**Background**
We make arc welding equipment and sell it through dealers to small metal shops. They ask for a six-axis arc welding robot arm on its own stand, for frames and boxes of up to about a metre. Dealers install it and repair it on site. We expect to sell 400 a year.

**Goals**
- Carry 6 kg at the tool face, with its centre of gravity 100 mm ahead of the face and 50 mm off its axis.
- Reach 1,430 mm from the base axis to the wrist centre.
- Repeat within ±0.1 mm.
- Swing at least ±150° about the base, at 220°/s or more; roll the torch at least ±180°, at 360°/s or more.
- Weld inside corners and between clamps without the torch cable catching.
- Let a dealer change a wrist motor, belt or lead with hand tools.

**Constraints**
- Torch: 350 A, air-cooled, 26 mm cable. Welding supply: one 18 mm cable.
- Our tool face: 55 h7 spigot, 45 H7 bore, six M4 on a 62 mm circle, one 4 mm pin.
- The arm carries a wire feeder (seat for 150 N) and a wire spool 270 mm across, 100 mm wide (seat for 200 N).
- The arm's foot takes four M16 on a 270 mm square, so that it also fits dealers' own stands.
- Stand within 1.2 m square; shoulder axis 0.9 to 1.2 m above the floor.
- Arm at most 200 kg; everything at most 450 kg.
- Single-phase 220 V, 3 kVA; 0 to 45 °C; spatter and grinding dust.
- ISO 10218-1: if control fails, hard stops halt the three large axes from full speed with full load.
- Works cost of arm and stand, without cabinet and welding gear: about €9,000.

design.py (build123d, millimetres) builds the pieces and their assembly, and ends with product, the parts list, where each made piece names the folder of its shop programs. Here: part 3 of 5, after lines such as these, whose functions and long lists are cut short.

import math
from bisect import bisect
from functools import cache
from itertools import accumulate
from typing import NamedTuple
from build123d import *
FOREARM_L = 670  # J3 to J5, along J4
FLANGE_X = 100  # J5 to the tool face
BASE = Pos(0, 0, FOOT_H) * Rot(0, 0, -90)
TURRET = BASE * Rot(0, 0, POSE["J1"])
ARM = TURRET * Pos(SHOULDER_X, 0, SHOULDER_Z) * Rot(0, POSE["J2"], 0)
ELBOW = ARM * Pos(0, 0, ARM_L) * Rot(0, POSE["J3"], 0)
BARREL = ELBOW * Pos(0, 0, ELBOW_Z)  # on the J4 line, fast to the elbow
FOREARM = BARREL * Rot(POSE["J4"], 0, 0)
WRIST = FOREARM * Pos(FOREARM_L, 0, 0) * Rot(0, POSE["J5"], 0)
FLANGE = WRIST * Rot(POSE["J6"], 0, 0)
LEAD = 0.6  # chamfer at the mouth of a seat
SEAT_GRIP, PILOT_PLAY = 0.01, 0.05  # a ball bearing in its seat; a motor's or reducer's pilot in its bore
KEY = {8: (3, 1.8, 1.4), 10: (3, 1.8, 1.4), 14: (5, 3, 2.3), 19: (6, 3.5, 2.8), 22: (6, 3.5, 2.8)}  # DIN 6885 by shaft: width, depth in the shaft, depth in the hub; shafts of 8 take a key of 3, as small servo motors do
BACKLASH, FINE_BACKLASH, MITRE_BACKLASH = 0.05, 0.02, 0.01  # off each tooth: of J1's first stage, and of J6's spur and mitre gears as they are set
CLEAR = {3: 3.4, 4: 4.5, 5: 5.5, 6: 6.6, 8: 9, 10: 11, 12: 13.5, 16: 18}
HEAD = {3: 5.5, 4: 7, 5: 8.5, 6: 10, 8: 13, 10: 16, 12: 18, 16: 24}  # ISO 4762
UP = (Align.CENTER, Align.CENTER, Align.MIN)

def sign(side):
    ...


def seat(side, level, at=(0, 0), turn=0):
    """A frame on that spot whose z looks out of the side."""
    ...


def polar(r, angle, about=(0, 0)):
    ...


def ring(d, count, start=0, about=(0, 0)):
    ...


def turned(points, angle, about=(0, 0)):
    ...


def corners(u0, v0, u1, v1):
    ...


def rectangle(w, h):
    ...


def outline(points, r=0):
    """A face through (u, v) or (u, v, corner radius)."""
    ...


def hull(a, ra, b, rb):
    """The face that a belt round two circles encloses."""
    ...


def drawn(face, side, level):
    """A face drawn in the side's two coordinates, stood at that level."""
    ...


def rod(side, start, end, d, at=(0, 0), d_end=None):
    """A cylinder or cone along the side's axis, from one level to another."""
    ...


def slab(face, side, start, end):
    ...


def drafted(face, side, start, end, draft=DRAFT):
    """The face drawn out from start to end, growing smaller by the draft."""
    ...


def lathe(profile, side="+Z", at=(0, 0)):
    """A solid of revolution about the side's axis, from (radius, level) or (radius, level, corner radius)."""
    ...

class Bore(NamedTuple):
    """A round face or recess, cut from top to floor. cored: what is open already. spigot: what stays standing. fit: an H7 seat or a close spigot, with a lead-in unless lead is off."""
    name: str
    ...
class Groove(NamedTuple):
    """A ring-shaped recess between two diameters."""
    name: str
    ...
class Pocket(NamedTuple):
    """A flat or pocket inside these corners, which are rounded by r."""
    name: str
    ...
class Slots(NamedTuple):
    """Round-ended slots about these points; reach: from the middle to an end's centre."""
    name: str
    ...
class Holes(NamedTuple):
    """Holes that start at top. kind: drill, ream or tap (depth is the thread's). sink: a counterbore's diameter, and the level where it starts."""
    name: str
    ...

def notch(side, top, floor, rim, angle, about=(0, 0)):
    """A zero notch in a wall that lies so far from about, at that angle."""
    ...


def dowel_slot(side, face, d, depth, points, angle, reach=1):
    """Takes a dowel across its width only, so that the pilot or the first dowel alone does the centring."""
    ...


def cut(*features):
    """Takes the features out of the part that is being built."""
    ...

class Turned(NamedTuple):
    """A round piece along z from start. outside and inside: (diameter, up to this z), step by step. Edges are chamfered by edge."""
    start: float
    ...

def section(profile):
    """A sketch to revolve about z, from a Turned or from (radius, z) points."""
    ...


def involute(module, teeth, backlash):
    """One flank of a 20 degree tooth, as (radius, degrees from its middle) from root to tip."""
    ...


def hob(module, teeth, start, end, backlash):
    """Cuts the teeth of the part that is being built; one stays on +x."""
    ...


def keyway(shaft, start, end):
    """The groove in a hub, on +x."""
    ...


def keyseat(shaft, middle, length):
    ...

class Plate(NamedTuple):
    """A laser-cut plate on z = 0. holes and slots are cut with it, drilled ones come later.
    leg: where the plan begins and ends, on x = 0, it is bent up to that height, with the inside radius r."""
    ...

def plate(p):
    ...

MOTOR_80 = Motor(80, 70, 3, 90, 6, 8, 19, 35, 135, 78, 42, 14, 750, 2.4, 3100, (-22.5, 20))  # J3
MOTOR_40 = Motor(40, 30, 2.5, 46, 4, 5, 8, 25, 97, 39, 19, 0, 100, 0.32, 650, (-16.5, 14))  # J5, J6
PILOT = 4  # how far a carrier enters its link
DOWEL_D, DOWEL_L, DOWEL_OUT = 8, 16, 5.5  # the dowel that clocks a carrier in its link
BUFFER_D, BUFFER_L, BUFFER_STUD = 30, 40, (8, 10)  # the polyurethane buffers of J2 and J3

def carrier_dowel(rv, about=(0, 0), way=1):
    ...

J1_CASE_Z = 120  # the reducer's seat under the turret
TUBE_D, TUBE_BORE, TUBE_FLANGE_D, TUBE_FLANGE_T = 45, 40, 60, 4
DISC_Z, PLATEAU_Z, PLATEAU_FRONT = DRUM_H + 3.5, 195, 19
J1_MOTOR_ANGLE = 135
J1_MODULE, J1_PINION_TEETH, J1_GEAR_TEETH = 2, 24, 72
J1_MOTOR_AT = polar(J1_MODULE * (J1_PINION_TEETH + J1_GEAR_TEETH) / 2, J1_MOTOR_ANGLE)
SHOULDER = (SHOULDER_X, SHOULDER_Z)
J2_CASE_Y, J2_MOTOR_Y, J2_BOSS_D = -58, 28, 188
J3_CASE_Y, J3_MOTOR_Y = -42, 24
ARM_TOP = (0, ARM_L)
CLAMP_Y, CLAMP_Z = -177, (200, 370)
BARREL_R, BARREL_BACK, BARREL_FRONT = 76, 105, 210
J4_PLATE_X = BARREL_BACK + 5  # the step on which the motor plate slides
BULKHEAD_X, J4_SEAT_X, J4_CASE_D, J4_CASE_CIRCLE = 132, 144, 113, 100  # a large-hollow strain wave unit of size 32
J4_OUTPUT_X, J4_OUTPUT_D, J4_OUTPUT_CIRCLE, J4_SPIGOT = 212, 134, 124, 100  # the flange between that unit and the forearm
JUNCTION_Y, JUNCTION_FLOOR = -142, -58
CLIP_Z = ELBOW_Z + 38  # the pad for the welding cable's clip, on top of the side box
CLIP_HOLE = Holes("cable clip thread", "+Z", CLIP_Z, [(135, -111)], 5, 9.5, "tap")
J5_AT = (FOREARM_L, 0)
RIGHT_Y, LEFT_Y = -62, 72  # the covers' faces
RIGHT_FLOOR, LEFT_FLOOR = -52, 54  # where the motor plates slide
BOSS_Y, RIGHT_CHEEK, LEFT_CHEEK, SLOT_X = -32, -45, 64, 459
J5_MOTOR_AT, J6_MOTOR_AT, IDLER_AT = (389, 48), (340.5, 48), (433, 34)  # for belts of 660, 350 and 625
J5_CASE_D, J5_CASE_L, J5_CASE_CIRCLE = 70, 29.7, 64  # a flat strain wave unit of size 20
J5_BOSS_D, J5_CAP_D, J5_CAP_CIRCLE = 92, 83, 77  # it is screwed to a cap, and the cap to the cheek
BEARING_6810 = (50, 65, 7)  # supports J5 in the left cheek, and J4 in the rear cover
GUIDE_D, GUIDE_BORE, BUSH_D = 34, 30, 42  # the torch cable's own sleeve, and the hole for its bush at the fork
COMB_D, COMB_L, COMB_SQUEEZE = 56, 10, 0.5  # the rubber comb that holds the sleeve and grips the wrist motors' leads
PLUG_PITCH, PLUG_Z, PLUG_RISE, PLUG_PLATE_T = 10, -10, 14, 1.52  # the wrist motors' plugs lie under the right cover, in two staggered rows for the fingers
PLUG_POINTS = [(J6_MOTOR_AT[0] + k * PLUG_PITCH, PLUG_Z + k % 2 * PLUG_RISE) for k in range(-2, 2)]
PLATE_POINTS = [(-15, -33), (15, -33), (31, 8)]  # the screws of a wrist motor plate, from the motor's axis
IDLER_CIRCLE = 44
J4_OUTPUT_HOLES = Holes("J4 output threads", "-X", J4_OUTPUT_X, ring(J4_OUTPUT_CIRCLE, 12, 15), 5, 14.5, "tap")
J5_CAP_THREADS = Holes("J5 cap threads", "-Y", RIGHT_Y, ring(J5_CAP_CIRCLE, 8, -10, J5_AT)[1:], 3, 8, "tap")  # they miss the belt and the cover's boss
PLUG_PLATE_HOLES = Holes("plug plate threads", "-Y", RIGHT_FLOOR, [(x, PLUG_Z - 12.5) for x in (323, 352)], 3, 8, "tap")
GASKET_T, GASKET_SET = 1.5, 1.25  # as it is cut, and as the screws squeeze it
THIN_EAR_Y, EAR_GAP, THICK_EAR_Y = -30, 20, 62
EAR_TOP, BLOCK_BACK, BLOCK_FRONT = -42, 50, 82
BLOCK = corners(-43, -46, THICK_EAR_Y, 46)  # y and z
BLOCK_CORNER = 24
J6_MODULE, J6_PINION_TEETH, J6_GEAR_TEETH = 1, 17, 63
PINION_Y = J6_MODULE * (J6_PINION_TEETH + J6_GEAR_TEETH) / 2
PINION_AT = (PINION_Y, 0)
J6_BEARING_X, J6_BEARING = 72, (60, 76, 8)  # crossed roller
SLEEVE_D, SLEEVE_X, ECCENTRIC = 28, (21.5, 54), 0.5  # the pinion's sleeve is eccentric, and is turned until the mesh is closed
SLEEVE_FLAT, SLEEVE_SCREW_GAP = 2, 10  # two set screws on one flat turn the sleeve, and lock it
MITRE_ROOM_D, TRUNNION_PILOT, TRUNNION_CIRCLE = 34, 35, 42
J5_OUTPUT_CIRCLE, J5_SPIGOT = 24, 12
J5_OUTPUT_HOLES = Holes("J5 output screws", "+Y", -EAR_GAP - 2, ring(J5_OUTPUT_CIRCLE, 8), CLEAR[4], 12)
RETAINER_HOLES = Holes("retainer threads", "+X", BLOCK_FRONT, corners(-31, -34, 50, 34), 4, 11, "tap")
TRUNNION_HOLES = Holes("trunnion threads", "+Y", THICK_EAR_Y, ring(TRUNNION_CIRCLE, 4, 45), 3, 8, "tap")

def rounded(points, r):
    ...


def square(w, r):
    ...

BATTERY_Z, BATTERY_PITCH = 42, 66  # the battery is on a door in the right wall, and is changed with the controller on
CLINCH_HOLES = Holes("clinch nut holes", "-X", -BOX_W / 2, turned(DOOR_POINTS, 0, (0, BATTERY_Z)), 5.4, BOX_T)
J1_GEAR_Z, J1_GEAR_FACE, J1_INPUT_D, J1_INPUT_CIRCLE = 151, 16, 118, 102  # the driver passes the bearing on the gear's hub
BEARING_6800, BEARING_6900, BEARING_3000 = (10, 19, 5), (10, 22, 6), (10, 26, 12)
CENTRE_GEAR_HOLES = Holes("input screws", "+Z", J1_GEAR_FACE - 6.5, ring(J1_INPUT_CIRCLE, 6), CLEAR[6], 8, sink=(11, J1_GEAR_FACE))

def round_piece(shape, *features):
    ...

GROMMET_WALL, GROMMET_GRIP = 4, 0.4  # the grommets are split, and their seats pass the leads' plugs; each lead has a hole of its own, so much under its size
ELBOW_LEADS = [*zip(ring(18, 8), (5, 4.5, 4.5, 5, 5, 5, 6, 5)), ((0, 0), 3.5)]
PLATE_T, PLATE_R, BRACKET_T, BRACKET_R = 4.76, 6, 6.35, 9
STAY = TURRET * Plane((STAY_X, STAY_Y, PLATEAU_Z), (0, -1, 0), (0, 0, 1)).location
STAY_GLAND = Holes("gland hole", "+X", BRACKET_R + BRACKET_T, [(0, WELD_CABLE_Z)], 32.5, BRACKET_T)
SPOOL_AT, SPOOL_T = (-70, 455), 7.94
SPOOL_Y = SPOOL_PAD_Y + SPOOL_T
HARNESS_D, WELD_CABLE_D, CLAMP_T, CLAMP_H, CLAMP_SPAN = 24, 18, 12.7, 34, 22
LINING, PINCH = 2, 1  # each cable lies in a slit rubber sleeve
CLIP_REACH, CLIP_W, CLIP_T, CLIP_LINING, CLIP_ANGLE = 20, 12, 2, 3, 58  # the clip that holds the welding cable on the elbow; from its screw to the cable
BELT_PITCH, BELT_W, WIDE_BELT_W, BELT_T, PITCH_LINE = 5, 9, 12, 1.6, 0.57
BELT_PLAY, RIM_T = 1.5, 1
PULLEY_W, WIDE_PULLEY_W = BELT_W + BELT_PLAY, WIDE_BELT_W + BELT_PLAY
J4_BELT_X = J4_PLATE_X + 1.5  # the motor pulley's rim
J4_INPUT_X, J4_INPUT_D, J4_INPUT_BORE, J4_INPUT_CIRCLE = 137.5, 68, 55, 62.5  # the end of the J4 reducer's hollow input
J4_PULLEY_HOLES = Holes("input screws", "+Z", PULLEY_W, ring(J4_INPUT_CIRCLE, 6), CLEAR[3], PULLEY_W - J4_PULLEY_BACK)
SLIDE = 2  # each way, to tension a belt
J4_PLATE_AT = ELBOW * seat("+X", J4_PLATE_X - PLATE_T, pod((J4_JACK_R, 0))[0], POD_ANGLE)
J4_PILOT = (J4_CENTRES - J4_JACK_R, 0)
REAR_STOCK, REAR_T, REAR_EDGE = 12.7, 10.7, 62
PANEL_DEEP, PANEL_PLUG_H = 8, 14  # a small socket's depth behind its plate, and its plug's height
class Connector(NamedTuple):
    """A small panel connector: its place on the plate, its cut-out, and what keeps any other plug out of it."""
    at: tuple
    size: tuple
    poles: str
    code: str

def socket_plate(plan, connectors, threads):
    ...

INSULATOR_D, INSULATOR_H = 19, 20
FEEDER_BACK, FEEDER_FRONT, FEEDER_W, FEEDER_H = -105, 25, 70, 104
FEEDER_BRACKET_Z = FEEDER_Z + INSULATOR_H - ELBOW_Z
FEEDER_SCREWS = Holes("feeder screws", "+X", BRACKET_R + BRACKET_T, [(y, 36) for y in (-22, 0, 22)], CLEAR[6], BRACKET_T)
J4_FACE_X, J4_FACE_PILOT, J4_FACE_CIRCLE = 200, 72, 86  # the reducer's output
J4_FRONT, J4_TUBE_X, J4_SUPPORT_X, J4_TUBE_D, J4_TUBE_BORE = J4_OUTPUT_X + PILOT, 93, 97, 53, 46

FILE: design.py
J4_SHAFT = Turned(J4_TUBE_X, [(BEARING_6810[0], J4_SUPPORT_X + BEARING_6810[2]), (J4_TUBE_D, J4_FACE_X - 3), (J4_FACE_PILOT - 0.02, J4_FACE_X), (J4_OUTPUT_D, J4_OUTPUT_X), (J4_SPIGOT - PILOT_PLAY, J4_FRONT)],
                  [(J4_TUBE_BORE, J4_FRONT)], 0.5)
J4_FACE_SCREWS = Holes("reducer screws", "+Z", J4_FRONT - 7, ring(J4_FACE_CIRCLE, 8, 22.5), CLEAR[5], J4_FRONT - 7 - J4_FACE_X, sink=(9.5, J4_FRONT))
J4_FLANGE_HOLES = Holes("forearm screws", "+Z", J4_OUTPUT_X, J4_OUTPUT_HOLES.points, CLEAR[5], J4_OUTPUT_X - J4_FACE_X)
GUIDE_X = (78, SLOT_X + 2)
LEAD_R, LEAD_ANGLES = 20, (144, 168, 192, 216)  # the wrist motors' leads lie between tube and sleeve, on the right
WRIST_LEADS = [(polar(LEAD_R, angle), d) for angle, (_, d) in zip(LEAD_ANGLES, ELBOW_LEADS)]


def make_j4_hollow_shaft():
    """Joins the reducer's output to the forearm, keeps the leads off the fast input, and runs in the support bearing."""
    return round_piece(J4_SHAFT, J4_FACE_SCREWS, J4_FLANGE_HOLES)


def make_guide_sleeve():
    """Takes the torch cable from the feeder to the fork, past the leads and the motors."""
    return round_piece(Turned(GUIDE_X[0], [(GUIDE_D, GUIDE_X[1])], [(GUIDE_BORE, GUIDE_X[1])], 0.2))


def make_lead_comb():
    with BuildPart() as comb:
        Cylinder(COMB_D / 2, COMB_L, align=UP)
        Hole((GUIDE_D - COMB_SQUEEZE) / 2)
        for at, d in WRIST_LEADS:
            add(slab(hull(at, (d - GROMMET_GRIP) / 2, [0.7 * v for v in at], (d - GROMMET_GRIP) / 2), "+Z", 0, COMB_L), mode=Mode.SUBTRACT)
    return comb.part


# ---------------------------------------------------------------- J5 and J6 drive train
WRIST_MOTOR_THREADS = Holes("motor threads", "+Z", PLATE_T, ring(MOTOR_40.circle, 4, 45), 4, PLATE_T, "tap")
WRIST_PLATE = Plate(PLATE_T, [(-24, -40, 5), (24, -40, 5), (24, -12, 10), (40, -1, 5), (40, 17, 5), (22, 24, 8), (-24, 24, 8)],
                    [Holes("motor pilot", "+Z", PLATE_T, [(0, 0)], MOTOR_40.pilot + 0.4, PLATE_T), Slots("slots", "+Z", PLATE_T, 0, PLATE_POINTS, CLEAR[4], (SLIDE, 0))], [WRIST_MOTOR_THREADS])
J5_BELT_Y, J6_BELT_Y = RIGHT_Y - 4.5, 63.5  # where the motors' pulleys have their rims
CROSS_BELT_Y = J6_BELT_Y + PULLEY_W + 2 * RIM_T
MOTOR_POWER, MOTOR_SIGNAL = ((7, 13), "6 poles of 3 A, 250 V"), ((6, 10), "8 poles of 1 A with screen")
MOTOR_CONNECTORS = {"J5 power": Connector(PLUG_POINTS[0], *MOTOR_POWER, "A"), "J6 encoder": Connector(PLUG_POINTS[1], *MOTOR_SIGNAL, "B"),
                    "J5 encoder": Connector(PLUG_POINTS[2], *MOTOR_SIGNAL, "A"), "J6 power": Connector(PLUG_POINTS[3], *MOTOR_POWER, "B")}
PLUG_PLATE = socket_plate(corners(314.5, PLUG_Z - 16.5, 362, PLUG_Z + PLUG_RISE + 10), MOTOR_CONNECTORS, PLUG_PLATE_HOLES)
JOURNAL, SMALL_SEAT, SMALL_W = BEARING_6800[0], BEARING_6800[1] - SEAT_GRIP, BEARING_6800[2]
COLLAR, SHOULDER_BORE = 12.5, 17
# A shim behind each mitre gear sets their play to 0.02, and the eccentric sleeve the pinion's to 0.04: 5.6 minutes of arc at the flange, 0.07 at the nozzle.
MITRE_MODULE, MITRE_TEETH, MITRE_TOE, MITRE_HUB_D, SHIM = 1.5, 20, 10, 22, 0.5
MITRE_HUB = SLEEVE_X[0] - SHIM  # toe and hub's face count from the apex
SHORT_KEY, LONG_KEY = 10, 12
MITRE_KEY = keyseat(JOURNAL, MITRE_HUB - SHORT_KEY / 2 - 0.1, SHORT_KEY)
END_THREAD = Holes("end thread", "-Z", MITRE_TOE + 0.2, [(0, 0)], 4, 9, "tap")

# J5's cap and input shaft are drawn with -y as z. The shaft carries the wave generator between a bearing in the reducer's output and one in the cap, with 0.2 of end float.
# Both bearings are pressed on the shaft, and their outer rings slide into their seats.
BEARING_688 = (8, 16, 5)
J5_BACK, J5_CAP_TOP, J5_CAP_FLAT = J5_CASE_L - THIN_EAR_Y, 3.5 - RIGHT_Y, 35.2
J5_PILOT_Z, J5_BEARING_Z, GENERATOR_Z, GENERATOR_BORE, GENERATOR_CIRCLE = 38, 59, (49, 55), 20, 26
J5_CAP = Turned(J5_BACK, [(J5_CASE_D - 0.02, -RIGHT_Y), (J5_CAP_D, J5_CAP_TOP)], [(BEARING_6800[1], J5_BEARING_Z + SMALL_W), (SHOULDER_BORE, J5_CAP_TOP)])
J5_HEAD_Z = J5_CAP_TOP - 2.7  # the floor of the counterbores, which are 6.5 across to DIN 974
J5_CASE_SCREWS = Holes("reducer screws", "+Z", J5_HEAD_Z, ring(J5_CASE_CIRCLE, 12, 15), CLEAR[3], J5_HEAD_Z - J5_BACK, sink=(6.5, J5_CAP_TOP))
J5_CAP_SCREWS = Holes("cheek screws", "+Z", J5_CAP_TOP, turned(J5_CAP_THREADS.points, 0, (-FOREARM_L, 0)), CLEAR[3], J5_CAP_TOP + RIGHT_Y)
J5_CAP_CUTS = [Pocket("flat for the cover's boss", "+Z", J5_CAP_TOP, -RIGHT_Y - 0.5, corners(J5_CAP_FLAT, -32, J5_CAP_FLAT + 14, 32), 5), J5_CASE_SCREWS, J5_CAP_SCREWS]
J5_SHAFT = Turned(J5_PILOT_Z, [(BEARING_688[0], J5_PILOT_Z + BEARING_688[2]), (10.2, GENERATOR_Z[1] - 4), (GENERATOR_BORE - 0.02, GENERATOR_Z[1]), (32, GENERATOR_Z[1] + 2), (COLLAR, J5_BEARING_Z),
                               (JOURNAL, J5_BEARING_Z + SMALL_W + 1), (7.98, PULLEY_W + RIM_T - J5_BELT_Y)])
GENERATOR_SCREWS = Holes("wave generator screws", "+Z", GENERATOR_Z[1] + 2, ring(GENERATOR_CIRCLE, 4, 45), CLEAR[3], 2)
J5_INPUT_KEY = keyseat(8, PULLEY_W / 2 - J5_BELT_Y, SHORT_KEY)

# Idler seat, idler shaft and trunnion are drawn with y as z.
IDLER_Y, IDLER_FLANGE_Y = 35, LEFT_FLOOR + 3.5
IDLER_SEAT = Turned(IDLER_Y, [(26, LEFT_FLOOR), (56, IDLER_FLANGE_Y)], [(SMALL_SEAT, IDLER_Y + SMALL_W), (SHOULDER_BORE, IDLER_FLANGE_Y - SMALL_W), (SMALL_SEAT, IDLER_FLANGE_Y)])
IDLER_SLOTS = Slots("slots", "+Z", IDLER_FLANGE_Y, LEFT_FLOOR, ring(IDLER_CIRCLE, 3, -90), CLEAR[4], (SLIDE, 0))
IDLER_SHAFT = Turned(IDLER_Y - 1.5, [(COLLAR, IDLER_Y), (JOURNAL, CROSS_BELT_Y - RIM_T - 0.2), (7.98, CROSS_BELT_Y + WIDE_PULLEY_W + 1)])

IDLER_SPACER = Turned(IDLER_Y + SMALL_W, [(COLLAR, IDLER_FLANGE_Y - SMALL_W)], [(JOURNAL + 0.1, IDLER_FLANGE_Y - SMALL_W)], 0.2)  # backs the first inner ring as the shaft is pressed in
IDLER_KEYS = [keyseat(JOURNAL, J6_BELT_Y + 3, SHORT_KEY), keyseat(8, CROSS_BELT_Y + WIDE_PULLEY_W / 2, LONG_KEY)]
SUPPORT_Y, TRUNNION_FACE = LEFT_CHEEK + 0.5, LEFT_Y + 3
CROSS_BEARING_Y = PINION_Y + MITRE_HUB + SHIM
CROSS_SEAT, CROSS_SHOULDER_Y = BEARING_3000[1] - SEAT_GRIP, CROSS_BEARING_Y + BEARING_3000[2]
TRUNNION = Turned(THICK_EAR_Y - PILOT, [(TRUNNION_PILOT - 0.02, THICK_EAR_Y), (BEARING_6810[0], SUPPORT_Y + BEARING_6810[2]), (54, TRUNNION_FACE)],
                  [(CROSS_SEAT, CROSS_SHOULDER_Y), (22, TRUNNION_FACE)])
TRUNNION_SCREWS = Holes("screw holes", "+Z", TRUNNION_FACE - 3.4, TRUNNION_HOLES.points, CLEAR[3], TRUNNION_FACE - 3.4 - THICK_EAR_Y, sink=(6, TRUNNION_FACE))

# Cross shaft, pinion shaft and sleeve are drawn from the mitre gears' apex. An end screw clamps gear, shim and inner rings against the collar.
CROSS_END = CROSS_BELT_Y + WIDE_PULLEY_W + RIM_T - PINION_Y
CROSS_SHAFT = Turned(END_THREAD.top, [(JOURNAL, CROSS_SHOULDER_Y - PINION_Y), (COLLAR, CROSS_BELT_Y - PINION_Y), (JOURNAL - 0.02, CROSS_END)])
CROSS_KEY = keyseat(JOURNAL, CROSS_BELT_Y - PINION_Y + LONG_KEY / 2 + 1, LONG_KEY)
J6_PINION_X, J6_GEAR_X = (58, 68.5), 59
PINION_SHAFT = Turned(END_THREAD.top, [(JOURNAL, SLEEVE_X[1]), (COLLAR, J6_PINION_X[0]), (J6_MODULE * (J6_PINION_TEETH + 2), J6_PINION_X[1])])
PINION_SEAT, SPACER_X = BEARING_6900[1] - SEAT_GRIP, (SLEEVE_X[0] + BEARING_6900[2], SLEEVE_X[1] - BEARING_6900[2])
PINION_SLEEVE = Turned(SLEEVE_X[0], [(SLEEVE_D - 0.02, SLEEVE_X[1])], [(PINION_SEAT, SPACER_X[0]), (19, SPACER_X[1]), (PINION_SEAT, SLEEVE_X[1])], LEAD)
SLEEVE_FLAT_Y = ECCENTRIC + SLEEVE_D / 2 - SLEEVE_FLAT
SLEEVE_FLAT_CUT = Pocket("set screw flat", "+Y", SLEEVE_FLAT_Y + SLEEVE_FLAT, SLEEVE_FLAT_Y, turned(rectangle(24, 10), 0, (0, sum(SLEEVE_X) / 2)), 3.5)
PINION_SPACER = Turned(SPACER_X[0], [(13.5, SPACER_X[1])], [(JOURNAL + 0.1, SPACER_X[1])], 0.2)  # as long as the sleeve's shoulders are apart, so that the clamping force passes no ball

# The pieces round J6 are drawn with the wrist's x as z.
FLANGE_BORE, FLANGE_SPIGOT, FLANGE_CIRCLE = 45, 55, 62
TOOL_DOWEL_D, TOOL_DOWEL_L, TOOL_DOWEL_OUT = 4, 10, 4
GEAR_SPIGOT, GEAR_CIRCLE, FLANGE_SEAL = 48, 54, (70, 78, 5)
LINER_D, LINER_CORD = 43.5, 2.65  # an O-ring behind the gear's spigot runs on the liner and keeps the grease in
J6_BEARING_END = J6_BEARING_X + J6_BEARING[2]
J6_GEAR = Turned(J6_GEAR_X, [(J6_MODULE * (J6_GEAR_TEETH + 2), J6_BEARING_X), (GEAR_SPIGOT - 0.02, J6_BEARING_X + 2.5)], [(FLANGE_BORE, J6_BEARING_X + 2.5)], 0.4)
J6_GEAR_HOLES = Holes("screw holes", "-Z", J6_GEAR_X, ring(GEAR_CIRCLE, 6, 30), CLEAR[3], J6_BEARING_X - J6_GEAR_X + 0.5)
TOOL_FLANGE = Turned(J6_BEARING_X + 0.2, [(J6_BEARING[0], J6_BEARING_END), (64.8, BLOCK_FRONT + 1), (FLANGE_SEAL[0], FLANGE_X), (FLANGE_SPIGOT, FLANGE_X + 3)],
                     [(GEAR_SPIGOT, J6_BEARING_X + 6), (FLANGE_BORE, FLANGE_X + 3)], 0.4)
GEAR_THREADS = Holes("gear threads", "-Z", TOOL_FLANGE.start, J6_GEAR_HOLES.points, 3, 8, "tap")
TOOL_THREADS = Holes("tool threads", "+Z", FLANGE_X, ring(FLANGE_CIRCLE, 6), 4, 10, "tap")
TOOL_PIN_HOLE = Holes("pin hole", "+Z", FLANGE_X, [polar(FLANGE_CIRCLE / 2, 90)], TOOL_DOWEL_D, TOOL_DOWEL_L - TOOL_DOWEL_OUT, "ream")
LINER = Turned(BLOCK_BACK - 0.5, [(44.08, 54), (47, J6_GEAR_X - 0.5), (LINER_D, FLANGE_X)], [(TUBE_BORE, FLANGE_X)], 0.5)  # its collar is shut in between wrist body and gear
RETAINER_FRONT, RETAINER_STOCK = FLANGE_X - 2, 19.05
RETAINER_BACK = RETAINER_FRONT + 0.5 - RETAINER_STOCK
RETAINER = Plate(RETAINER_STOCK, rounded(BLOCK, BLOCK_CORNER), [Holes("bore", "+Z", RETAINER_STOCK, [(0, 0)], 66, RETAINER_STOCK)])
RETAINER_SCREWS = Holes("screw holes", "+Z", RETAINER_FRONT - 4.5, RETAINER_HOLES.points, CLEAR[4], RETAINER_FRONT - BLOCK_FRONT - 4, sink=(8, RETAINER_FRONT))
RETAINER_CUTS = [
    Pocket("front", "+Z", RETAINER_FRONT + 0.5, RETAINER_FRONT, corners(-70, -72, 90, 72), 26),
    Bore("seal seat", "+Z", RETAINER_FRONT, RETAINER_FRONT - FLANGE_SEAL[2], FLANGE_SEAL[1], cored=66, fit=True),
    Bore("bore", "+Z", RETAINER_FRONT - FLANGE_SEAL[2], RETAINER_BACK - 0.5, 71, cored=66),
    notch("+Z", RETAINER_FRONT, RETAINER_FRONT - 8, BLOCK[2][1], 90),
    RETAINER_SCREWS,
    Bore("spigot's end", "-Z", RETAINER_BACK, J6_BEARING_END, 90, cored=66),
    Bore("back", "-Z", RETAINER_BACK, BLOCK_FRONT + 0.1, 146, spigot=J6_BEARING[1] - 0.1),
]

SENSOR_D, SENSOR_X, SENSOR_CIRCLE, SENSOR_PILOT, SENSOR_PILOT_L = 82, 127, 68, 50, 3
ADAPTER = Turned(FLANGE_X, [(SENSOR_D, SENSOR_X), (SENSOR_PILOT - 0.03, SENSOR_X + SENSOR_PILOT_L)], [(FLANGE_SPIGOT + 0.03, FLANGE_X + 3.5), (TUBE_BORE, SENSOR_X + SENSOR_PILOT_L)], 0.8)
ADAPTER_SCREWS = Holes("flange screws", "+Z", FLANGE_X + 8, TOOL_THREADS.points, CLEAR[4], 8.5, sink=(8, SENSOR_X))
tool_slot = lambda face, r, angle: dowel_slot("-Z", face, TOOL_DOWEL_D, TOOL_DOWEL_OUT + 1, [polar(r, angle)], angle, 0.3)
SENSOR_THREADS = Holes("sensor threads", "+Z", SENSOR_X, ring(SENSOR_CIRCLE, 3, 30), 5, 12, "tap")
SENSOR_PIN_ANGLE = 210
SENSOR_PIN_HOLE = TOOL_PIN_HOLE._replace(top=SENSOR_X, points=[polar(SENSOR_CIRCLE / 2, SENSOR_PIN_ANGLE)])
ADAPTER_CUTS = [ADAPTER_SCREWS, SENSOR_THREADS, SENSOR_PIN_HOLE, tool_slot(FLANGE_X, FLANGE_CIRCLE / 2, 90), notch("-Z", FLANGE_X, FLANGE_X + 8, SENSOR_D / 2, 90)]


def make_plug_plate():
    return plate(PLUG_PLATE)


def make_wrist_motor_plate():
    return plate(WRIST_PLATE)


def make_j5_cap():
    return round_piece(J5_CAP, *J5_CAP_CUTS)


def make_j5_input_shaft():
    return round_piece(J5_SHAFT, J5_INPUT_KEY, GENERATOR_SCREWS)


def make_idler_seat():
    return round_piece(IDLER_SEAT, IDLER_SLOTS)


def make_idler_shaft():
    return round_piece(IDLER_SHAFT, *IDLER_KEYS)


def make_idler_spacer():
    return round_piece(IDLER_SPACER)


def make_trunnion():
    return round_piece(TRUNNION, TRUNNION_SCREWS)


def make_cross_shaft():
    return round_piece(CROSS_SHAFT, MITRE_KEY, CROSS_KEY, END_THREAD)


def make_pinion_shaft():
    with BuildPart() as shaft:
        revolve(section(PINION_SHAFT), Axis.Z)
        hob(J6_MODULE, J6_PINION_TEETH, *J6_PINION_X, FINE_BACKLASH)
        cut(MITRE_KEY, END_THREAD)
    return shaft.part


def make_pinion_sleeve():
    with BuildPart() as sleeve:
        add(round_piece(PINION_SLEEVE._replace(inside=())).moved(Pos(0, ECCENTRIC)))
        revolve(section(PINION_SLEEVE._replace(outside=[(SLEEVE_D + 4, SLEEVE_X[1])])), Axis.Z, mode=Mode.INTERSECT)
        cut(SLEEVE_FLAT_CUT)
    return sleeve.part


def make_pinion_spacer():
    return round_piece(PINION_SPACER)


def make_j6_gear():
    with BuildPart() as gear:
        revolve(section(J6_GEAR), Axis.Z)
        hob(J6_MODULE, J6_GEAR_TEETH, J6_GEAR_X, J6_BEARING_X, FINE_BACKLASH)
        cut(J6_GEAR_HOLES)
    return gear.part


def make_tool_flange():
    return round_piece(TOOL_FLANGE, GEAR_THREADS, TOOL_THREADS, TOOL_PIN_HOLE)


def make_wrist_liner():
    """Keeps the torch cable off the turning flange."""
    return round_piece(LINER)


def make_bearing_retainer():
    with BuildPart() as retainer:
        extrude(drawn(outline(RETAINER.plan), "+Z", RETAINER_BACK), RETAINER_STOCK)
        cut(*RETAINER_CUTS)
    return retainer.part


def make_torch_adapter():
    return round_piece(ADAPTER, *ADAPTER_CUTS)


# ---------------------------------------------------------------- bought: standard parts
SOCKET_AF = {3: 2.5, 4: 3, 5: 4, 6: 5, 8: 6, 10: 8, 12: 10, 16: 14}
LOW_HEAD_H, LOW_HEAD_AF = 7, 8  # DIN 7984, M12
NUT = {4: (7, 3.2), 5: (8, 4.7), 12: (18, 10.8), 32: (36, 5)}


def hexagon(af, start, end):
    return slab(outline(ring(af / math.cos(math.radians(30)), 6)), "+Z", start, end)


@cache
def screw(standard):
    """Cap screw, button head, set screw or dowel, by its designation."""
    kind, size = standard.split()[:2]
    d, length = (int(v) for v in size.lstrip("M").split("x"))
    if kind == "ISO2338":
        return round_piece(Turned(0, [(d, length)], edge=0.1 * d))
    tip, r = min(0.1 * d, 0.6), HEAD[d] / 2
    head, top, af = {"ISO4762": ([(r, 0), (r, 0.9 * d), (r - 0.09 * d, d)], d, SOCKET_AF[d]),
                     "DIN7984": ([(r, 0), (r, LOW_HEAD_H - 0.1 * d), (r - 0.09 * d, LOW_HEAD_H)], LOW_HEAD_H, LOW_HEAD_AF),
                     "ISO7380": ([(b := {3: 2.85, 4: 3.8, 6: 5.25, 8: 7}.get(d, r), 0), (b, 0.08 * d), (0.9 * b, 0.22 * d), (0.41 * b, 0.55 * d)], 0.55 * d, 0.6 * d),
                     "ISO4026": ([], 0, d / 2)}[kind]
    with BuildPart() as part:
        revolve(section([(0, -length), (d / 2 - tip, -length), (d / 2, tip - length), (d / 2, 0), *head, (0, top)]), Axis.Z)
        add(hexagon(af, top - (0.55 * top or 0.5 * d), top), mode=Mode.SUBTRACT)
    return part.part


def nut(d):
    with BuildPart() as part:
        add(hexagon(NUT[d][0], 0, NUT[d][1]))
        Hole(d / 2)
    return part.part


def bush(bore, d, length):
    with BuildPart() as part:
        Cylinder(d / 2, length, align=UP)
        Hole(bore / 2)
    return part.part


def bearing(bore, d, width):
    """Inner ring, and outer ring with the seals, which stand back from its faces."""
    split, land = round(bore + 0.32 * (d - bore), 1), round(d - 0.32 * (d - bore), 1)
    return bush(bore, split, width), round_piece(Turned(0, [(d, width)], [(land, 0.3), (split + 0.4, width - 0.3), (land, width)]))


def floating_bearing(bore, d, width):
    inner, outer = bearing(bore, d, width)
    split, middle = inner.bounding_box().size.X, width / 2
    groove, balls = (bush(split - sunk, split + 1, wide).moved(Pos(0, 0, middle - wide / 2)) for sunk, wide in ((2, 3.04), (1.96, 3)))
    return inner.cut(groove), outer.fuse(balls)


def oil_seal(bore, d, width):
    """Its back is on z = 0."""
    r = bore / 2
    return round_piece([(r + 0.6, 0), (d / 2, 0), (d / 2, width), (d / 2 - 1.2, width), (d / 2 - 1.2, 1.4), (r + 1.8, 1.4), (r + 1.8, width - 1), (r + 0.8, width - 1), (r - 0.1, width - 2.2)])


def sealing_cap(d):
    return round_piece([(0, 0), (d / 2, 0), (d / 2, 4), (d / 2 - 1.5, 4), (d / 2 - 1.5, 1.5), (0, 1.5)])


def o_ring(bore, cord):
    with BuildPart() as part:
        Torus((bore + cord) / 2, cord / 2)
    return part.part


def key(shaft, seat_):
    """Lies in that keyseat."""
    with BuildPart() as part:
        add(seat_._replace(top=seat_.floor + KEY[shaft][0]).solids())
    return part.part


def belt(a, small, b, large):
    with BuildPart() as part:
        extrude(hull(a, small.r + BELT_T, b, large.r + BELT_T), small.w - BELT_PLAY, dir=(0, 0, 1))
        extrude(hull(a, small.r, b, large.r), small.w - BELT_PLAY, dir=(0, 0, 1), mode=Mode.SUBTRACT)
    return part.part


def grommet(hole, leads, wall=GROMMET_WALL):
    """Slit from its rim to each lead's hole, so that it goes over leads that have their plugs on."""
    with BuildPart() as part:
        revolve(section(Turned(-wall - 2.5, [(hole + 4, -wall), (hole + GROMMET_GRIP, 0), (hole + 7, 2.5)], edge=0.6)), Axis.Z)
        cut(*(Holes("lead hole", "+Z", 2.5, [at], d - GROMMET_GRIP, wall + 5) for at, d in leads))
        for (u, v), _ in leads:
            outward = math.degrees(math.atan2(v, u)) if u or v else 22.5
            add(slab(outline(turned(corners(0, -0.1, hole, 0.1), outward, (u, v))), "+Z", -wall - 2.5, 2.5), mode=Mode.SUBTRACT)
    return part.part


def cable_clip():
    """A rubber-lined band round the welding cable, which runs along y; its screw is on z."""
    r = WELD_CABLE_D / 2 + CLIP_LINING
    with BuildPart() as clip:
        extrude(outline([(-CLIP_REACH, -CLIP_W / 2, 0), (7, -CLIP_W / 2, 5), (7, CLIP_W / 2, 5), (-CLIP_REACH, CLIP_W / 2, 0)]), CLIP_T)
        Hole(CLEAR[5] / 2)
        add(rod("+Y", -CLIP_W / 2 - 1.5, CLIP_W / 2 + 1.5, 2 * r - 0.4, (-CLIP_REACH, r)))
        add(rod("+Y", -CLIP_W, CLIP_W, WELD_CABLE_D - GROMMET_GRIP, (-CLIP_REACH, r)), mode=Mode.SUBTRACT)
    return clip.part


def lining(d):
    """A cable's sleeve in a saddle, with a flange on each face of it. Its slit is left out."""
    outer, flange = d + 2 * LINING, 1.5
    with BuildPart() as sleeve:
        revolve(section(Turned(-flange, [(outer + 2 * flange, 0), (outer, CLAMP_T), (outer + 2 * flange, CLAMP_T + flange)], [(d, CLAMP_T + flange)])), Axis.Z)
        split(bisect_by=Plane.XZ.offset(outer / 2 - PINCH / 4), keep=Keep.BOTTOM)
    return sleeve.part


def clinch_nut():
    return round_piece(Turned(-0.9, [(CLINCH_HOLES.d, 0), (7.9, 2)], [(4, 2)], 0.05))


def gland(bore, thread_l):
    """M32 x 1.5, for a conduit or cable of that size."""
    with BuildPart() as part:
        revolve(section([(0, -thread_l), (16, -thread_l), (16, 14), (17, 14), (17, 27), (14, 32), (0, 32)]), Axis.Z)
        add([hexagon(36, 0, 5), hexagon(36, 12, 23)])
        Hole(bore / 2)
    return part.part


def buffer():
    d, length = BUFFER_STUD
    return round_piece([(0, -length), (d / 2, -length), (d / 2, 0), (BUFFER_D / 2, 0), (BUFFER_D / 2, BUFFER_L, 3), (0, BUFFER_L)])


def eye_bolt():
    """DIN 580, M10. It lifts 230 kg: the arm, without its stand."""
    with BuildPart() as part:
        revolve(section([(0, -17), (5, -17), (5, 0), (12.5, 0), (12.5, 3), (8, 9), (0, 9)]), Axis.Z)
        with Locations((0, 0, 22.5)):
            Torus(17.5, 5, rotation=(90, 0, 0))
    return part.part


def mitre_gear():
    """Straight teeth toward the apex at the origin."""
    heel, lean = MITRE_MODULE * MITRE_TEETH / 2, math.sqrt(0.5)
    tip = (heel + MITRE_MODULE * lean, heel - MITRE_MODULE * lean)
    flank = [polar(r, a - 180 * lean / MITRE_TEETH) for r, a in involute(MITRE_MODULE, MITRE_TEETH / lean, MITRE_BACKLASH)]
    flank.append((flank[-1][0] + 1, flank[-1][1] - 0.6))
    points = [Vector(s * lean, t, 2 * heel - s * lean) for s, t in flank + [(s, -t) for s, t in flank[::-1]]]
    gap = Solid.make_loft([Wire.make_polygon([p * k for p in points]) for k in (0.5, 1.1)], ruled=True)
    with BuildPart() as gear:
        revolve(section([(JOURNAL / 2, MITRE_TOE), (MITRE_TOE * tip[0] / tip[1], MITRE_TOE), tip, (heel - 2, heel + 2), (MITRE_HUB_D / 2, heel + 2), (MITRE_HUB_D / 2, MITRE_HUB), (JOURNAL / 2, MITRE_HUB)]), Axis.Z)
        add([gap.rotate(Axis.Z, (k + 0.5) * 360 / MITRE_TEETH) for k in range(MITRE_TEETH)] + [keyway(JOURNAL, 0, MITRE_HUB)], mode=Mode.SUBTRACT)
    return gear.part


# ---------------------------------------------------------------- bought: motors and reducers
def motor_levels(m):
    """Where stator and brake end, and where the power and encoder sockets stand."""
    stator, brake = round(0.58 * m.length), round(0.83 * m.length)
    return stator, brake, stator - 0.14 * m.body, (brake + m.length) / 2


def motor_key(m):
    return keyseat(m.shaft, *m.key)


def motor_holes(m):
    return Holes("flange holes", "+Z", m.flange, ring(m.circle, 4, 45), CLEAR[m.screw], m.flange)


def motor_end(m):
    return Holes("end thread", "-Z", -m.shaft_l, [(0, 0)], 8, 19, "tap")


OUTLET_OFFSET, OUTLET_RISE, OUTLET_L = 9, 3, 10  # flying leads leave low blocks along the motor; the power lead's stands so far aside


def motor(m):
    """Stator in its case, rotor, brake and encoder. The flange's face is z = 0, the shaft points to -z, the sockets to +x."""
    stator_end, brake_end, power_z, signal_z = motor_levels(m)
    geared, half, collar = m.shaft >= MOTOR_80.shaft, m.body / 2, m.shaft + 6
    reliefs = lambda start, end: [rod("+Z", start, end, HEAD[m.screw] + 2, p) for p in ring(m.circle, 4, 45)] + [
        slab(outline(turned(corners(m.circle / 2, -half, m.square, half), a)), "+Z", start, end) for a in range(45, 360, 90)]
    socket = lambda z, d, r: [rod("+X", r - 3, half + 0.45 * m.plug, 0.86 * d, (0, z)), rod("+X", half + 0.45 * m.plug, half + m.plug, d, (0, z))]
    outlet = lambda z, y: slab(outline(corners(half - 5, y - 3.3, half + 2 * OUTLET_RISE, y + 3.3), 1), "+Z", z - OUTLET_L / 2, z + OUTLET_L / 2)
    with BuildPart() as stator:
        extrude(outline(square(m.square, 0.14 * m.square)), m.flange)
        add([slab(outline(square(m.body, 2)), "+Z", m.flange, stator_end).cut(*reliefs(m.flange, stator_end)), rod("+Z", 0, -m.pilot_h, m.pilot - PILOT_PLAY)])
        add(socket(power_z, 0.26 * m.body, half) if m.plug else outlet(power_z, OUTLET_OFFSET))
        add([rod("+Z", m.flange + 3, stator_end, m.rotor + 1), rod("+Z", -m.pilot_h, stator_end, collar + 0.1)], mode=Mode.SUBTRACT)
        cut(motor_holes(m))
    nose = [(m.shaft, -m.pilot_h - (6 if geared else 0)), (collar, m.flange + 5)]
    rotor = round_piece(Turned(-m.shaft_l, [*nose, (m.rotor, stator_end - 2), (m.shaft, brake_end + 4)]), motor_key(m), *([motor_end(m)] if geared else []))
    with BuildPart() as brake:
        add(slab(outline(square(m.body, 2)), "+Z", stator_end, brake_end).cut(*reliefs(stator_end, brake_end)))
        Hole(m.shaft / 2 + 0.05)
    with BuildPart() as encoder:
        revolve(section([(m.shaft / 2 + 1, brake_end), (0.46 * m.body, brake_end), (0.45 * m.body, m.length, 0.06 * m.body), (0, m.length), (0, brake_end + 5), (m.shaft / 2 + 1, brake_end + 5)]), Axis.Z)
        add(socket(signal_z, 0.2 * m.body, 0.44 * m.body) if m.plug else outlet(signal_z, 0))
    return stator.part, rotor, brake.part, encoder.part


O_RING_CORD, O_RING_Z = 3, -7
FACE_CORD, FACE_GROOVE, SOLID_RING, HOLLOW_RING = 2, (2.7, 1.5), 30, 52  # the O-ring in a carrier's face: its groove's width and depth; its bore


def case_holes(rv):
    return Holes("case holes", "+Z", rv.flange_t, ring(rv.circle, rv.count, 180 / rv.count), CLEAR[rv.screw], rv.flange_t)


def carrier_threads(rv):
    return Holes("carrier threads", "+Z", rv.length, [polar(rv.carrier_circle / 2, a) for a in rv.carrier_angles], rv.carrier_screw, 18, "tap")


def carrier_pin_hole(rv):
    return Holes("pin hole", "+Z", rv.length, carrier_dowel(rv), DOWEL_D, DOWEL_L - DOWEL_OUT)


def cycloid(rv, bore, face_ring):
    """Case and carrier, with the main bearings between them. The case's seat is z = 0."""
    discs, nose = rv.spigot - 20, rv.length - 6
    spigot, carrier = rv.spigot - PILOT_PLAY, rv.carrier_d - PILOT_PLAY
    steps = lambda play, end: [(carrier + play, 6 - rv.spigot_l - play), (discs + play, rv.flange_t + play), (carrier + play, end)]
    outside = [(spigot, O_RING_Z - 2), (rv.spigot - 5, O_RING_Z + 2), (spigot, 0), (rv.flange_d, rv.flange_t), (rv.nose_d, nose)]
    return (round_piece(Turned(-rv.spigot_l, outside, steps(0.1, nose), 0.6), case_holes(rv)),
            round_piece(Turned(-rv.spigot_l, steps(0, rv.length), bore, 0.6), carrier_threads(rv), carrier_pin_hole(rv),
                        Groove("O-ring groove", "+Z", rv.length, rv.length - FACE_GROOVE[1], face_ring - 0.7, face_ring - 0.7 + 2 * FACE_GROOVE[0])))


def input_gear(m, draw_bolt):
    """A coaxial reducer's input gear, in its motor's frame: bored and keyed for the shaft, and drawn onto it by a long screw."""
    mouth, floor, end = -m.pilot_h - 6, -m.shaft_l - 1, 15 - m.shaft_l - draw_bolt
    with BuildPart() as gear:
        revolve(section(Turned(end, [(m.shaft, floor - 5), (m.shaft + 14, mouth)], [(CLEAR[8], floor), (m.shaft, mouth)])), Axis.Z)
        add(keyway(m.shaft, floor, mouth), mode=Mode.SUBTRACT)
    return gear.part


def coaxial_cycloid(rv, m, draw_bolt):
    return *cycloid(rv, [(m.shaft + 16, 8 - rv.spigot_l), (m.shaft + 0.1, rv.length)], SOLID_RING), input_gear(m, draw_bolt)


J2_DRAW_BOLT, J3_DRAW_BOLT = 90, 60
J1_INPUT_THREADS = Holes("gear threads", "-Z", J1_CASE_Z - J1_GEAR_Z - 2, CENTRE_GEAR_HOLES.points, 6, 11, "tap")


def hollow_cycloid(rv):
    top = J1_INPUT_THREADS.top
    return *cycloid(rv, [(64.1, rv.length - 3.5), (TUBE_D + 2, rv.length)], HOLLOW_RING), round_piece(Turned(top, [(J1_INPUT_D, top + 15), (64, rv.length - 4)], [(TUBE_D + 3, rv.length - 4)]), J1_INPUT_THREADS)


WAVE_RATIO = 50
J4_CASE_THREADS = Holes("case threads", "-Z", J4_SEAT_X, ring(J4_CASE_CIRCLE, 8, 22.5), 5, 10, "tap")
J4_FACE_THREADS = Holes("output threads", "+Z", J4_FACE_X, J4_FACE_SCREWS.points, 5, 12.5, "tap")
J4_INPUT_THREADS = Holes("pulley threads", "-Z", J4_INPUT_X, J4_PULLEY_HOLES.points, 3, 10.5, "tap")


def hollow_strain_wave():
    """Circular spline in its case, flexspline with the output, wave generator. z is the barrel's x."""
    x, face = J4_SEAT_X, J4_FACE_X
    return (round_piece(Turned(x, [(J4_CASE_D - PILOT_PLAY, face - 1)], [(J4_INPUT_D + 0.1, x + 14), (98.1, face - 1)], 0.5), J4_CASE_THREADS),
            round_piece(Turned(x + 15, [(98, face)], [(82, x + 36), (J4_INPUT_D + 0.1, x + 46), (J4_INPUT_BORE, face - 3.5), (J4_FACE_PILOT, face)]), J4_FACE_THREADS),
            round_piece(Turned(J4_INPUT_X, [(J4_INPUT_D, x + 16), (81.8, x + 28), (J4_INPUT_D, x + 45.5)], [(J4_INPUT_BORE, x + 45.5)]), J4_INPUT_THREADS))


J5_CASE_THREADS = Holes("case threads", "+Z", J5_BACK, J5_CASE_SCREWS.points, 3, 9, "tap")
J5_OUTPUT_THREADS = Holes("output threads", "-Z", -THIN_EAR_Y, J5_OUTPUT_HOLES.points, 4, 10, "tap")
GENERATOR_THREADS = Holes("shaft threads", "+Z", GENERATOR_Z[1], GENERATOR_SCREWS.points, 3, GENERATOR_Z[1] - GENERATOR_Z[0], "tap")


def flat_strain_wave():
    """The same three parts for J5; its wave generator is a bare disc. z is the forearm's -y."""
    face, cup, lip = -THIN_EAR_Y, J5_PILOT_Z + BEARING_688[2], GENERATOR_Z[1] + 1
    return (round_piece(Turned(face + 3, [(J5_CASE_D - PILOT_PLAY, J5_BACK)], [(52.1, J5_BACK)]), J5_CASE_THREADS),
            round_piece(Turned(face - 5, [(J5_SPIGOT - PILOT_PLAY, face), (44, face + 3), (52, lip)], [(0, J5_PILOT_Z - 1.5), (14, J5_PILOT_Z - 0.2), (BEARING_688[1], cup), (50.6, lip)]), J5_OUTPUT_THREADS),
            round_piece(Turned(GENERATOR_Z[0], [(50.4, GENERATOR_Z[1])], [(GENERATOR_BORE, GENERATOR_Z[1])]), GENERATOR_THREADS))


# ---------------------------------------------------------------- bought: electrics
SOCKET_FLANGE, SOCKET_H, PLUG_H, INSERT_H, BATTERY_H = 4, 29, 74, 16, 17
BATTERY_THREADS = Holes("threads", "-Z", 0, [(way * BATTERY_PITCH / 2, 0) for way in (-1, 1)], 4, 10, "tap")


def heavy_connector(cutout, pitch):
    """Bulkhead housing with its insert, and the hood that is latched to it; z points away from the panel."""
    block = lambda w, h, r, start, end: slab(outline(rectangle(w, h), r), "+Z", start, end)
    long, wide = pitch[0] - 11, 43
    with BuildPart() as housing:
        add([block(pitch[0] + 10, wide, 4, 0, SOCKET_FLANGE), block(long, wide, 5, 0, SOCKET_H), block(cutout[0] - 2, cutout[1] - 2, 3, -INSERT_H, 0)])
        cut(Holes("flange holes", "+Z", SOCKET_FLANGE, rectangle(*pitch), CLEAR[4], SOCKET_FLANGE))
    with BuildPart() as hood:
        add(drafted(outline(rectangle(long, wide), 7), "+Z", SOCKET_H, SOCKET_H + PLUG_H - 22, 4))
        add([hexagon(30, SOCKET_H + PLUG_H - 22, SOCKET_H + PLUG_H - 8), rod("+Z", SOCKET_H, SOCKET_H + PLUG_H, 26)])
    return housing.part, hood.part


def panel_connector(c):
    """A socket that snaps into its plate, and the angled plug of a lead, whose coding rib enters a slot in the socket's collar."""
    (w, h), flange, rib = c.size, PLUG_PLATE_T + 2, 3 if c.code == "A" else -3
    coding = lambda play, end: slab(outline(corners(w / 2 - 1, rib - 0.6 - play, w / 2 + 1 + play, rib + 0.6 + play)), "+Z", flange - 1.2, end)
    with BuildPart() as socket:
        extrude(drawn(outline(rectangle(w - 0.2, h - 0.2), 0.5), "+Z", -PANEL_DEEP), PANEL_DEEP + flange)
        add(slab(outline(rectangle(w + 2, h + 2), 1), "+Z", PLUG_PLATE_T, flange))
        add(slab(outline([(-h / 2 - 0.5, 0), (1 - h / 2, -4), (h / 2 - 1, -4), (h / 2 + 0.5, 0)]), "+X", -2, 2))
        add(coding(0.1, flange), mode=Mode.SUBTRACT)
    with BuildPart() as plug:
        extrude(drawn(outline(rectangle(w + 1, h), 1.5), "+Z", flange), PANEL_PLUG_H - 2)
        add(coding(0, flange + 6))
    return socket.part, plug.part


def battery():
    with BuildPart() as pack:
        extrude(outline(corners(-39, -16, 39, 16), 3), BATTERY_H)
        chamfer(pack.edges().group_by(Axis.Z)[-1], 1)
        cut(BATTERY_THREADS)
    return pack.part


# ---------------------------------------------------------------- bought: welding gear
INSULATOR_THREAD = Holes("thread", "+Z", INSULATOR_H, [(0, 0)], 6, 8.5, "tap")
FEEDER_THREADS = Holes("threads", "-X", FEEDER_BACK, [(y, FEEDER_BRACKET_Z + z) for y, z in FEEDER_SCREWS.points], 6, 12, "tap")
FEEDER_OUTLET, FEEDER_INLET = FEEDER_FRONT + 24, FEEDER_BACK - 26
FEEDER_MOTOR = Plane((-72, 80, 23), (0, 1, 0), (math.cos(math.radians(24)), 0, math.sin(math.radians(24))))
POWER_STUD = (2, -52, -28)
TORCH_PIN_D, TORCH_PIN_L, TORCH_PLUG_END = 16, 20, 75  # the torch cable's plug, which is drawn through the sleeve with it
TORCH_PLUG_THREAD = Holes("set screw thread", "+Z", 19, [(FEEDER_OUTLET - TORCH_PIN_L / 2, 0)], 6, 12, "tap")


def insulator():
    with BuildPart() as part:
        add([hexagon(INSULATOR_D, 0, INSULATOR_H), rod("+Z", 0, -10, 6)])
        cut(INSULATOR_THREAD)
    return part.part

def feeder():
    """Drive plate with rolls and pressure arms, worm gear motor, valve box and torch socket, in the barrel's frame."""
    w, h = FEEDER_W / 2, FEEDER_H / 2
    with BuildPart() as drive:
        add(slab(outline([(FEEDER_BACK, -h, 6), (FEEDER_FRONT, -h, 8), (FEEDER_FRONT, h - 18, 8), (FEEDER_FRONT - 22, h, 8), (FEEDER_BACK, h, 10)]), "+Y", -w, w))
        add([rod("+Z", h, h + 20, 16, (x, -14)) for x in (-78, -22)])
        add([rod("+Y", -w, -w - 5, 30, (x, 24)) for x in (-72, -30)])
        add(rod("+X", FEEDER_BACK, FEEDER_INLET, 18))
        cut(FEEDER_THREADS)
    with BuildPart() as gear_motor:
        add(rod("+Y", w, 108, 66, (FEEDER_MOTOR.origin.X, 8)))
        add(lathe([(0, 0), (25, 0), (25, 24), (31, 26), (31, 104, 5), (12, 106), (12, 110), (0, 110)]).moved(FEEDER_MOTOR.location))
    with BuildPart() as valve_box:
        add(slab(outline(corners(-98, -50, -8, 2), 6), "+Y", -w, -w - 31))
        add(rod("+X", -8, POWER_STUD[0], 22, POWER_STUD[1:]))
    with BuildPart() as outlet:
        add(lathe([(0, FEEDER_FRONT), (24, FEEDER_FRONT), (24, FEEDER_FRONT + 5), (19, FEEDER_FRONT + 5), (19, FEEDER_OUTLET), (0, FEEDER_OUTLET)], "+X"))
        cut(Bore("socket", "+X", FEEDER_OUTLET, FEEDER_OUTLET - TORCH_PIN_L - 1, TORCH_PIN_D + 0.05), TORCH_PLUG_THREAD)
    return drive.part, gear_motor.part, valve_box.part, outlet.part


def torch_plug():
    return round_piece(Turned(FEEDER_OUTLET - TORCH_PIN_L, [(TORCH_PIN_D, FEEDER_OUTLET), (GUIDE_BORE - 2, TORCH_PLUG_END)], edge=1))


SPOOL_D, SPOOL_W, SPOOL_BORE, SPOOL_GAP = 270, 100, 52, 15  # a D270 wire spool
SPOOL_END, SPINDLE_STUD, INLET_STUD, INLET_L = SPOOL_GAP + SPOOL_W, 28, 19, 32


def spool_hub():
    """Spindle and friction hub, standing on the bracket."""
    return (round_piece(Turned(-SPINDLE_STUD, [(12, 0), (40, 8), (20, SPOOL_END + 8), (30, SPOOL_END + 12)])),
            round_piece(Turned(8, [(84, SPOOL_GAP), (SPOOL_BORE - 0.4, SPOOL_END - 2), (48, SPOOL_END + 12)], [(20.1, SPOOL_END + 8), (31, SPOOL_END + 12)])))


def hub_nut():
    with BuildPart() as part:
        revolve(section(Turned(SPOOL_END, [(76, SPOOL_END + 11)], [(48, SPOOL_END + 11)], 1)), Axis.Z)
        add([rod("+Z", SPOOL_END, SPOOL_END + 11, 16, p) for p in ring(84, 8)], mode=Mode.SUBTRACT)
    return part.part


def wire_spool():
    """The spool, and the wire that is wound on it."""
    inner = (SPOOL_GAP + 4, SPOOL_END - 4)
    return (round_piece(Turned(SPOOL_GAP, [(SPOOL_D, inner[0]), (105, inner[1]), (SPOOL_D, SPOOL_END)], [(SPOOL_BORE, SPOOL_END)], 0.8)),
            round_piece(Turned(inner[0], [(SPOOL_D - 24, inner[1])], [(105, inner[1])])))


def conduit_fitting():
    """Of plastic: the wire is live while the arc burns, and must not touch the robot."""
    with BuildPart() as part:
        revolve(section(Turned(-INLET_STUD, [(12, 0), (18, INLET_L)], [(4, INLET_L)], 0.6)), Axis.Z)
        add(hexagon(22, 0, 9).cut(rod("+Z", 0, 9, 4)))
    return part.part


SENSOR_FRONT, TORCH_X, GRIP_X, NECK_X, BEND_X = 175, 190, 222, 298, 385
NECK_D, BEND_R, BEND, NOZZLE_L, TORCH_SPIGOT = 17, 80, 22, 89, 48
SENSOR_SCREWS = Holes("screw holes", "+Z", SENSOR_FRONT - 12, SENSOR_THREADS.points, CLEAR[5], SENSOR_FRONT - 12 - SENSOR_X, sink=(9.5, TORCH_X))
TORCH_PIN_R, TORCH_PIN_ANGLE = 30, 330  # this dowel clocks the bent neck
TORCH_PIN_HOLE = TOOL_PIN_HOLE._replace(top=TORCH_X, points=[polar(TORCH_PIN_R, TORCH_PIN_ANGLE)])
TORCH_CLAMP_THREADS = [Holes("clamp thread", side, sign(side) * SENSOR_D / 2, [(0, TORCH_X - 7)], 6, (SENSOR_D - TORCH_SPIGOT) / 2 + 1, "tap") for side in ("+Y", "-X")]
NOZZLE = Pos(0, BEND_R, BEND_X) * Rot(-BEND, 0, 0) * Pos(0, -BEND_R, 0)


def collision_sensor():
    """Spring housing with the switch, and the plate that tilts. z is the wrist's x."""
    return (round_piece(Turned(SENSOR_X, [(SENSOR_D, SENSOR_FRONT)], [(SENSOR_PILOT, SENSOR_X + SENSOR_PILOT_L + 0.5), (TUBE_BORE, SENSOR_FRONT)], 1), SENSOR_SCREWS,
                        tool_slot(SENSOR_X, SENSOR_CIRCLE / 2, SENSOR_PIN_ANGLE)),
            round_piece(Turned(SENSOR_FRONT, [(SENSOR_D, TORCH_X)], [(TORCH_SPIGOT + 0.03, TORCH_X)], 1), SENSOR_SCREWS, TORCH_PIN_HOLE, *TORCH_CLAMP_THREADS))


def torch():
    """Body, insulating cone, neck, and gas nozzle with the contact tip."""
    with BuildPart() as neck:
        with BuildLine(Plane.YZ) as way:
            Line((0, NECK_X), (0, BEND_X))
            CenterArc((BEND_R, BEND_X), BEND_R, 180, -BEND)
        with BuildSketch(Plane.XY.offset(NECK_X)):
            Circle(NECK_D / 2)
        sweep(path=way.line)
    nozzle = [(0, 0), (9, 0), (9, 8), (10.5, 10), (10.5, NOZZLE_L - 26), (7.5, NOZZLE_L), (6.5, NOZZLE_L), (8.5, NOZZLE_L - 28), (3, NOZZLE_L - 28), (2.5, NOZZLE_L - 2), (0, NOZZLE_L - 2)]
    return (round_piece([(0, TORCH_X - 12), (TORCH_SPIGOT / 2 - 1, TORCH_X - 12), (TORCH_SPIGOT / 2, TORCH_X - 11), (TORCH_SPIGOT / 2, TORCH_X), (35, TORCH_X), (35, TORCH_X + 12), (30, TORCH_X + 16), (30, GRIP_X), (0, GRIP_X)],
                        tool_slot(TORCH_X, TORCH_PIN_R, TORCH_PIN_ANGLE + 90)),
            round_piece([(0, GRIP_X), (28, GRIP_X), (27, GRIP_X + 16), (15, NECK_X - 6), (12, NECK_X), (0, NECK_X)]), neck.part, round_piece(nozzle))


# ---------------------------------------------------------------- where the pieces stand
FLIP = Rot(180, 0, 0)
lift = lambda z: Pos(0, 0, z)
J1_CASE, J1_CARRIER, J1_GEAR = TURRET * seat("-Z", J1_CASE_Z), BASE * seat("-Z", J1_CASE_Z), TURRET * lift(J1_GEAR_Z)
J1_MOTOR = TURRET * seat("+Z", PLATEAU_Z, J1_MOTOR_AT, J1_MOTOR_ANGLE + 90)
J1_ROTOR = TURRET * seat("+Z", PLATEAU_Z, J1_MOTOR_AT, 180 / J1_PINION_TEETH)
J2_CASE, J2_CARRIER, J2_MOTOR = TURRET * seat("-Y", J2_CASE_Y, SHOULDER), ARM * seat("-Y", J2_CASE_Y), TURRET * seat("+Y", J2_MOTOR_Y, SHOULDER, 90)
J3_CASE, J3_CARRIER, J3_MOTOR = ELBOW * seat("-Y", J3_CASE_Y), ARM * seat("-Y", J3_CASE_Y, ARM_TOP), ELBOW * seat("+Y", J3_MOTOR_Y)
J4_CASE, J4_OUTPUT = BARREL * seat("+X", 0), FOREARM * seat("+X", 0)
J4_MOTOR = J4_PLATE_AT * seat("-Z", 0, J4_PILOT, 90)
J4_DRIVER, J4_DRIVEN = J4_MOTOR * lift(J4_PLATE_X - PLATE_T - J4_BELT_X) * FLIP, J4_CASE * lift(J4_BELT_X + PULLEY_W) * FLIP
REAR, LID_AT = J4_CASE * lift(BARREL_BACK - REAR_T), BARREL * seat("-Y", JUNCTION_Y - GASKET_SET)
J5_CASE, J5_OUTPUT, J5_INPUT = FOREARM * seat("-Y", 0, J5_AT), WRIST * seat("-Y", 0), FOREARM * seat("-Y", 0, J5_AT)
J5_MOTOR, J6_MOTOR = FOREARM * seat("+Y", RIGHT_FLOOR, J5_MOTOR_AT, 90), FOREARM * seat("-Y", LEFT_FLOOR, J6_MOTOR_AT, -90)
J5_DRIVER, J6_DRIVER = J5_MOTOR * lift(J5_BELT_Y - RIGHT_FLOOR) * FLIP, J6_MOTOR * lift(LEFT_FLOOR - J6_BELT_Y) * FLIP
J5_DRIVEN = J5_INPUT * lift(PULLEY_W - J5_BELT_Y) * FLIP
IDLER, LEFT_PIVOT, PLUG_BAY = FOREARM * seat("+Y", 0, IDLER_AT), WRIST * seat("+Y", 0), FOREARM * seat("-Y", RIGHT_FLOOR)
IDLER_DRIVEN, IDLER_DRIVER = IDLER * lift(J6_BELT_Y + PULLEY_W) * FLIP, IDLER * lift(CROSS_BELT_Y)
CROSS, PINION = WRIST * seat("+Y", PINION_Y, turn=-1.5 * 360 / MITRE_TEETH), WRIST * seat("+X", 0, PINION_AT)
CROSS_DRIVEN = CROSS * lift(CROSS_BELT_Y + WIDE_PULLEY_W - PINION_Y) * FLIP
J6_CASE, TOOL = WRIST * seat("+X", 0), FLANGE * seat("+X", 0)
TORCH = TOOL * Rot(0, 0, -90)
HOOD, SPOOL = TURRET * lift(PLATEAU_Z), TURRET * seat("+Y", SPOOL_Y, SPOOL_AT)
CLAMPS = [ARM * Plane((0, CLAMP_Y, z + CLAMP_T / 2), (1, 0, 0), (0, 0, -1)).location for z in CLAMP_Z]
CLIP, STAY_GLAND_AT = ELBOW * seat("+Z", CLIP_Z, CLIP_HOLE.points[0], CLIP_ANGLE), STAY * STAY_GLAND.seats()[0]
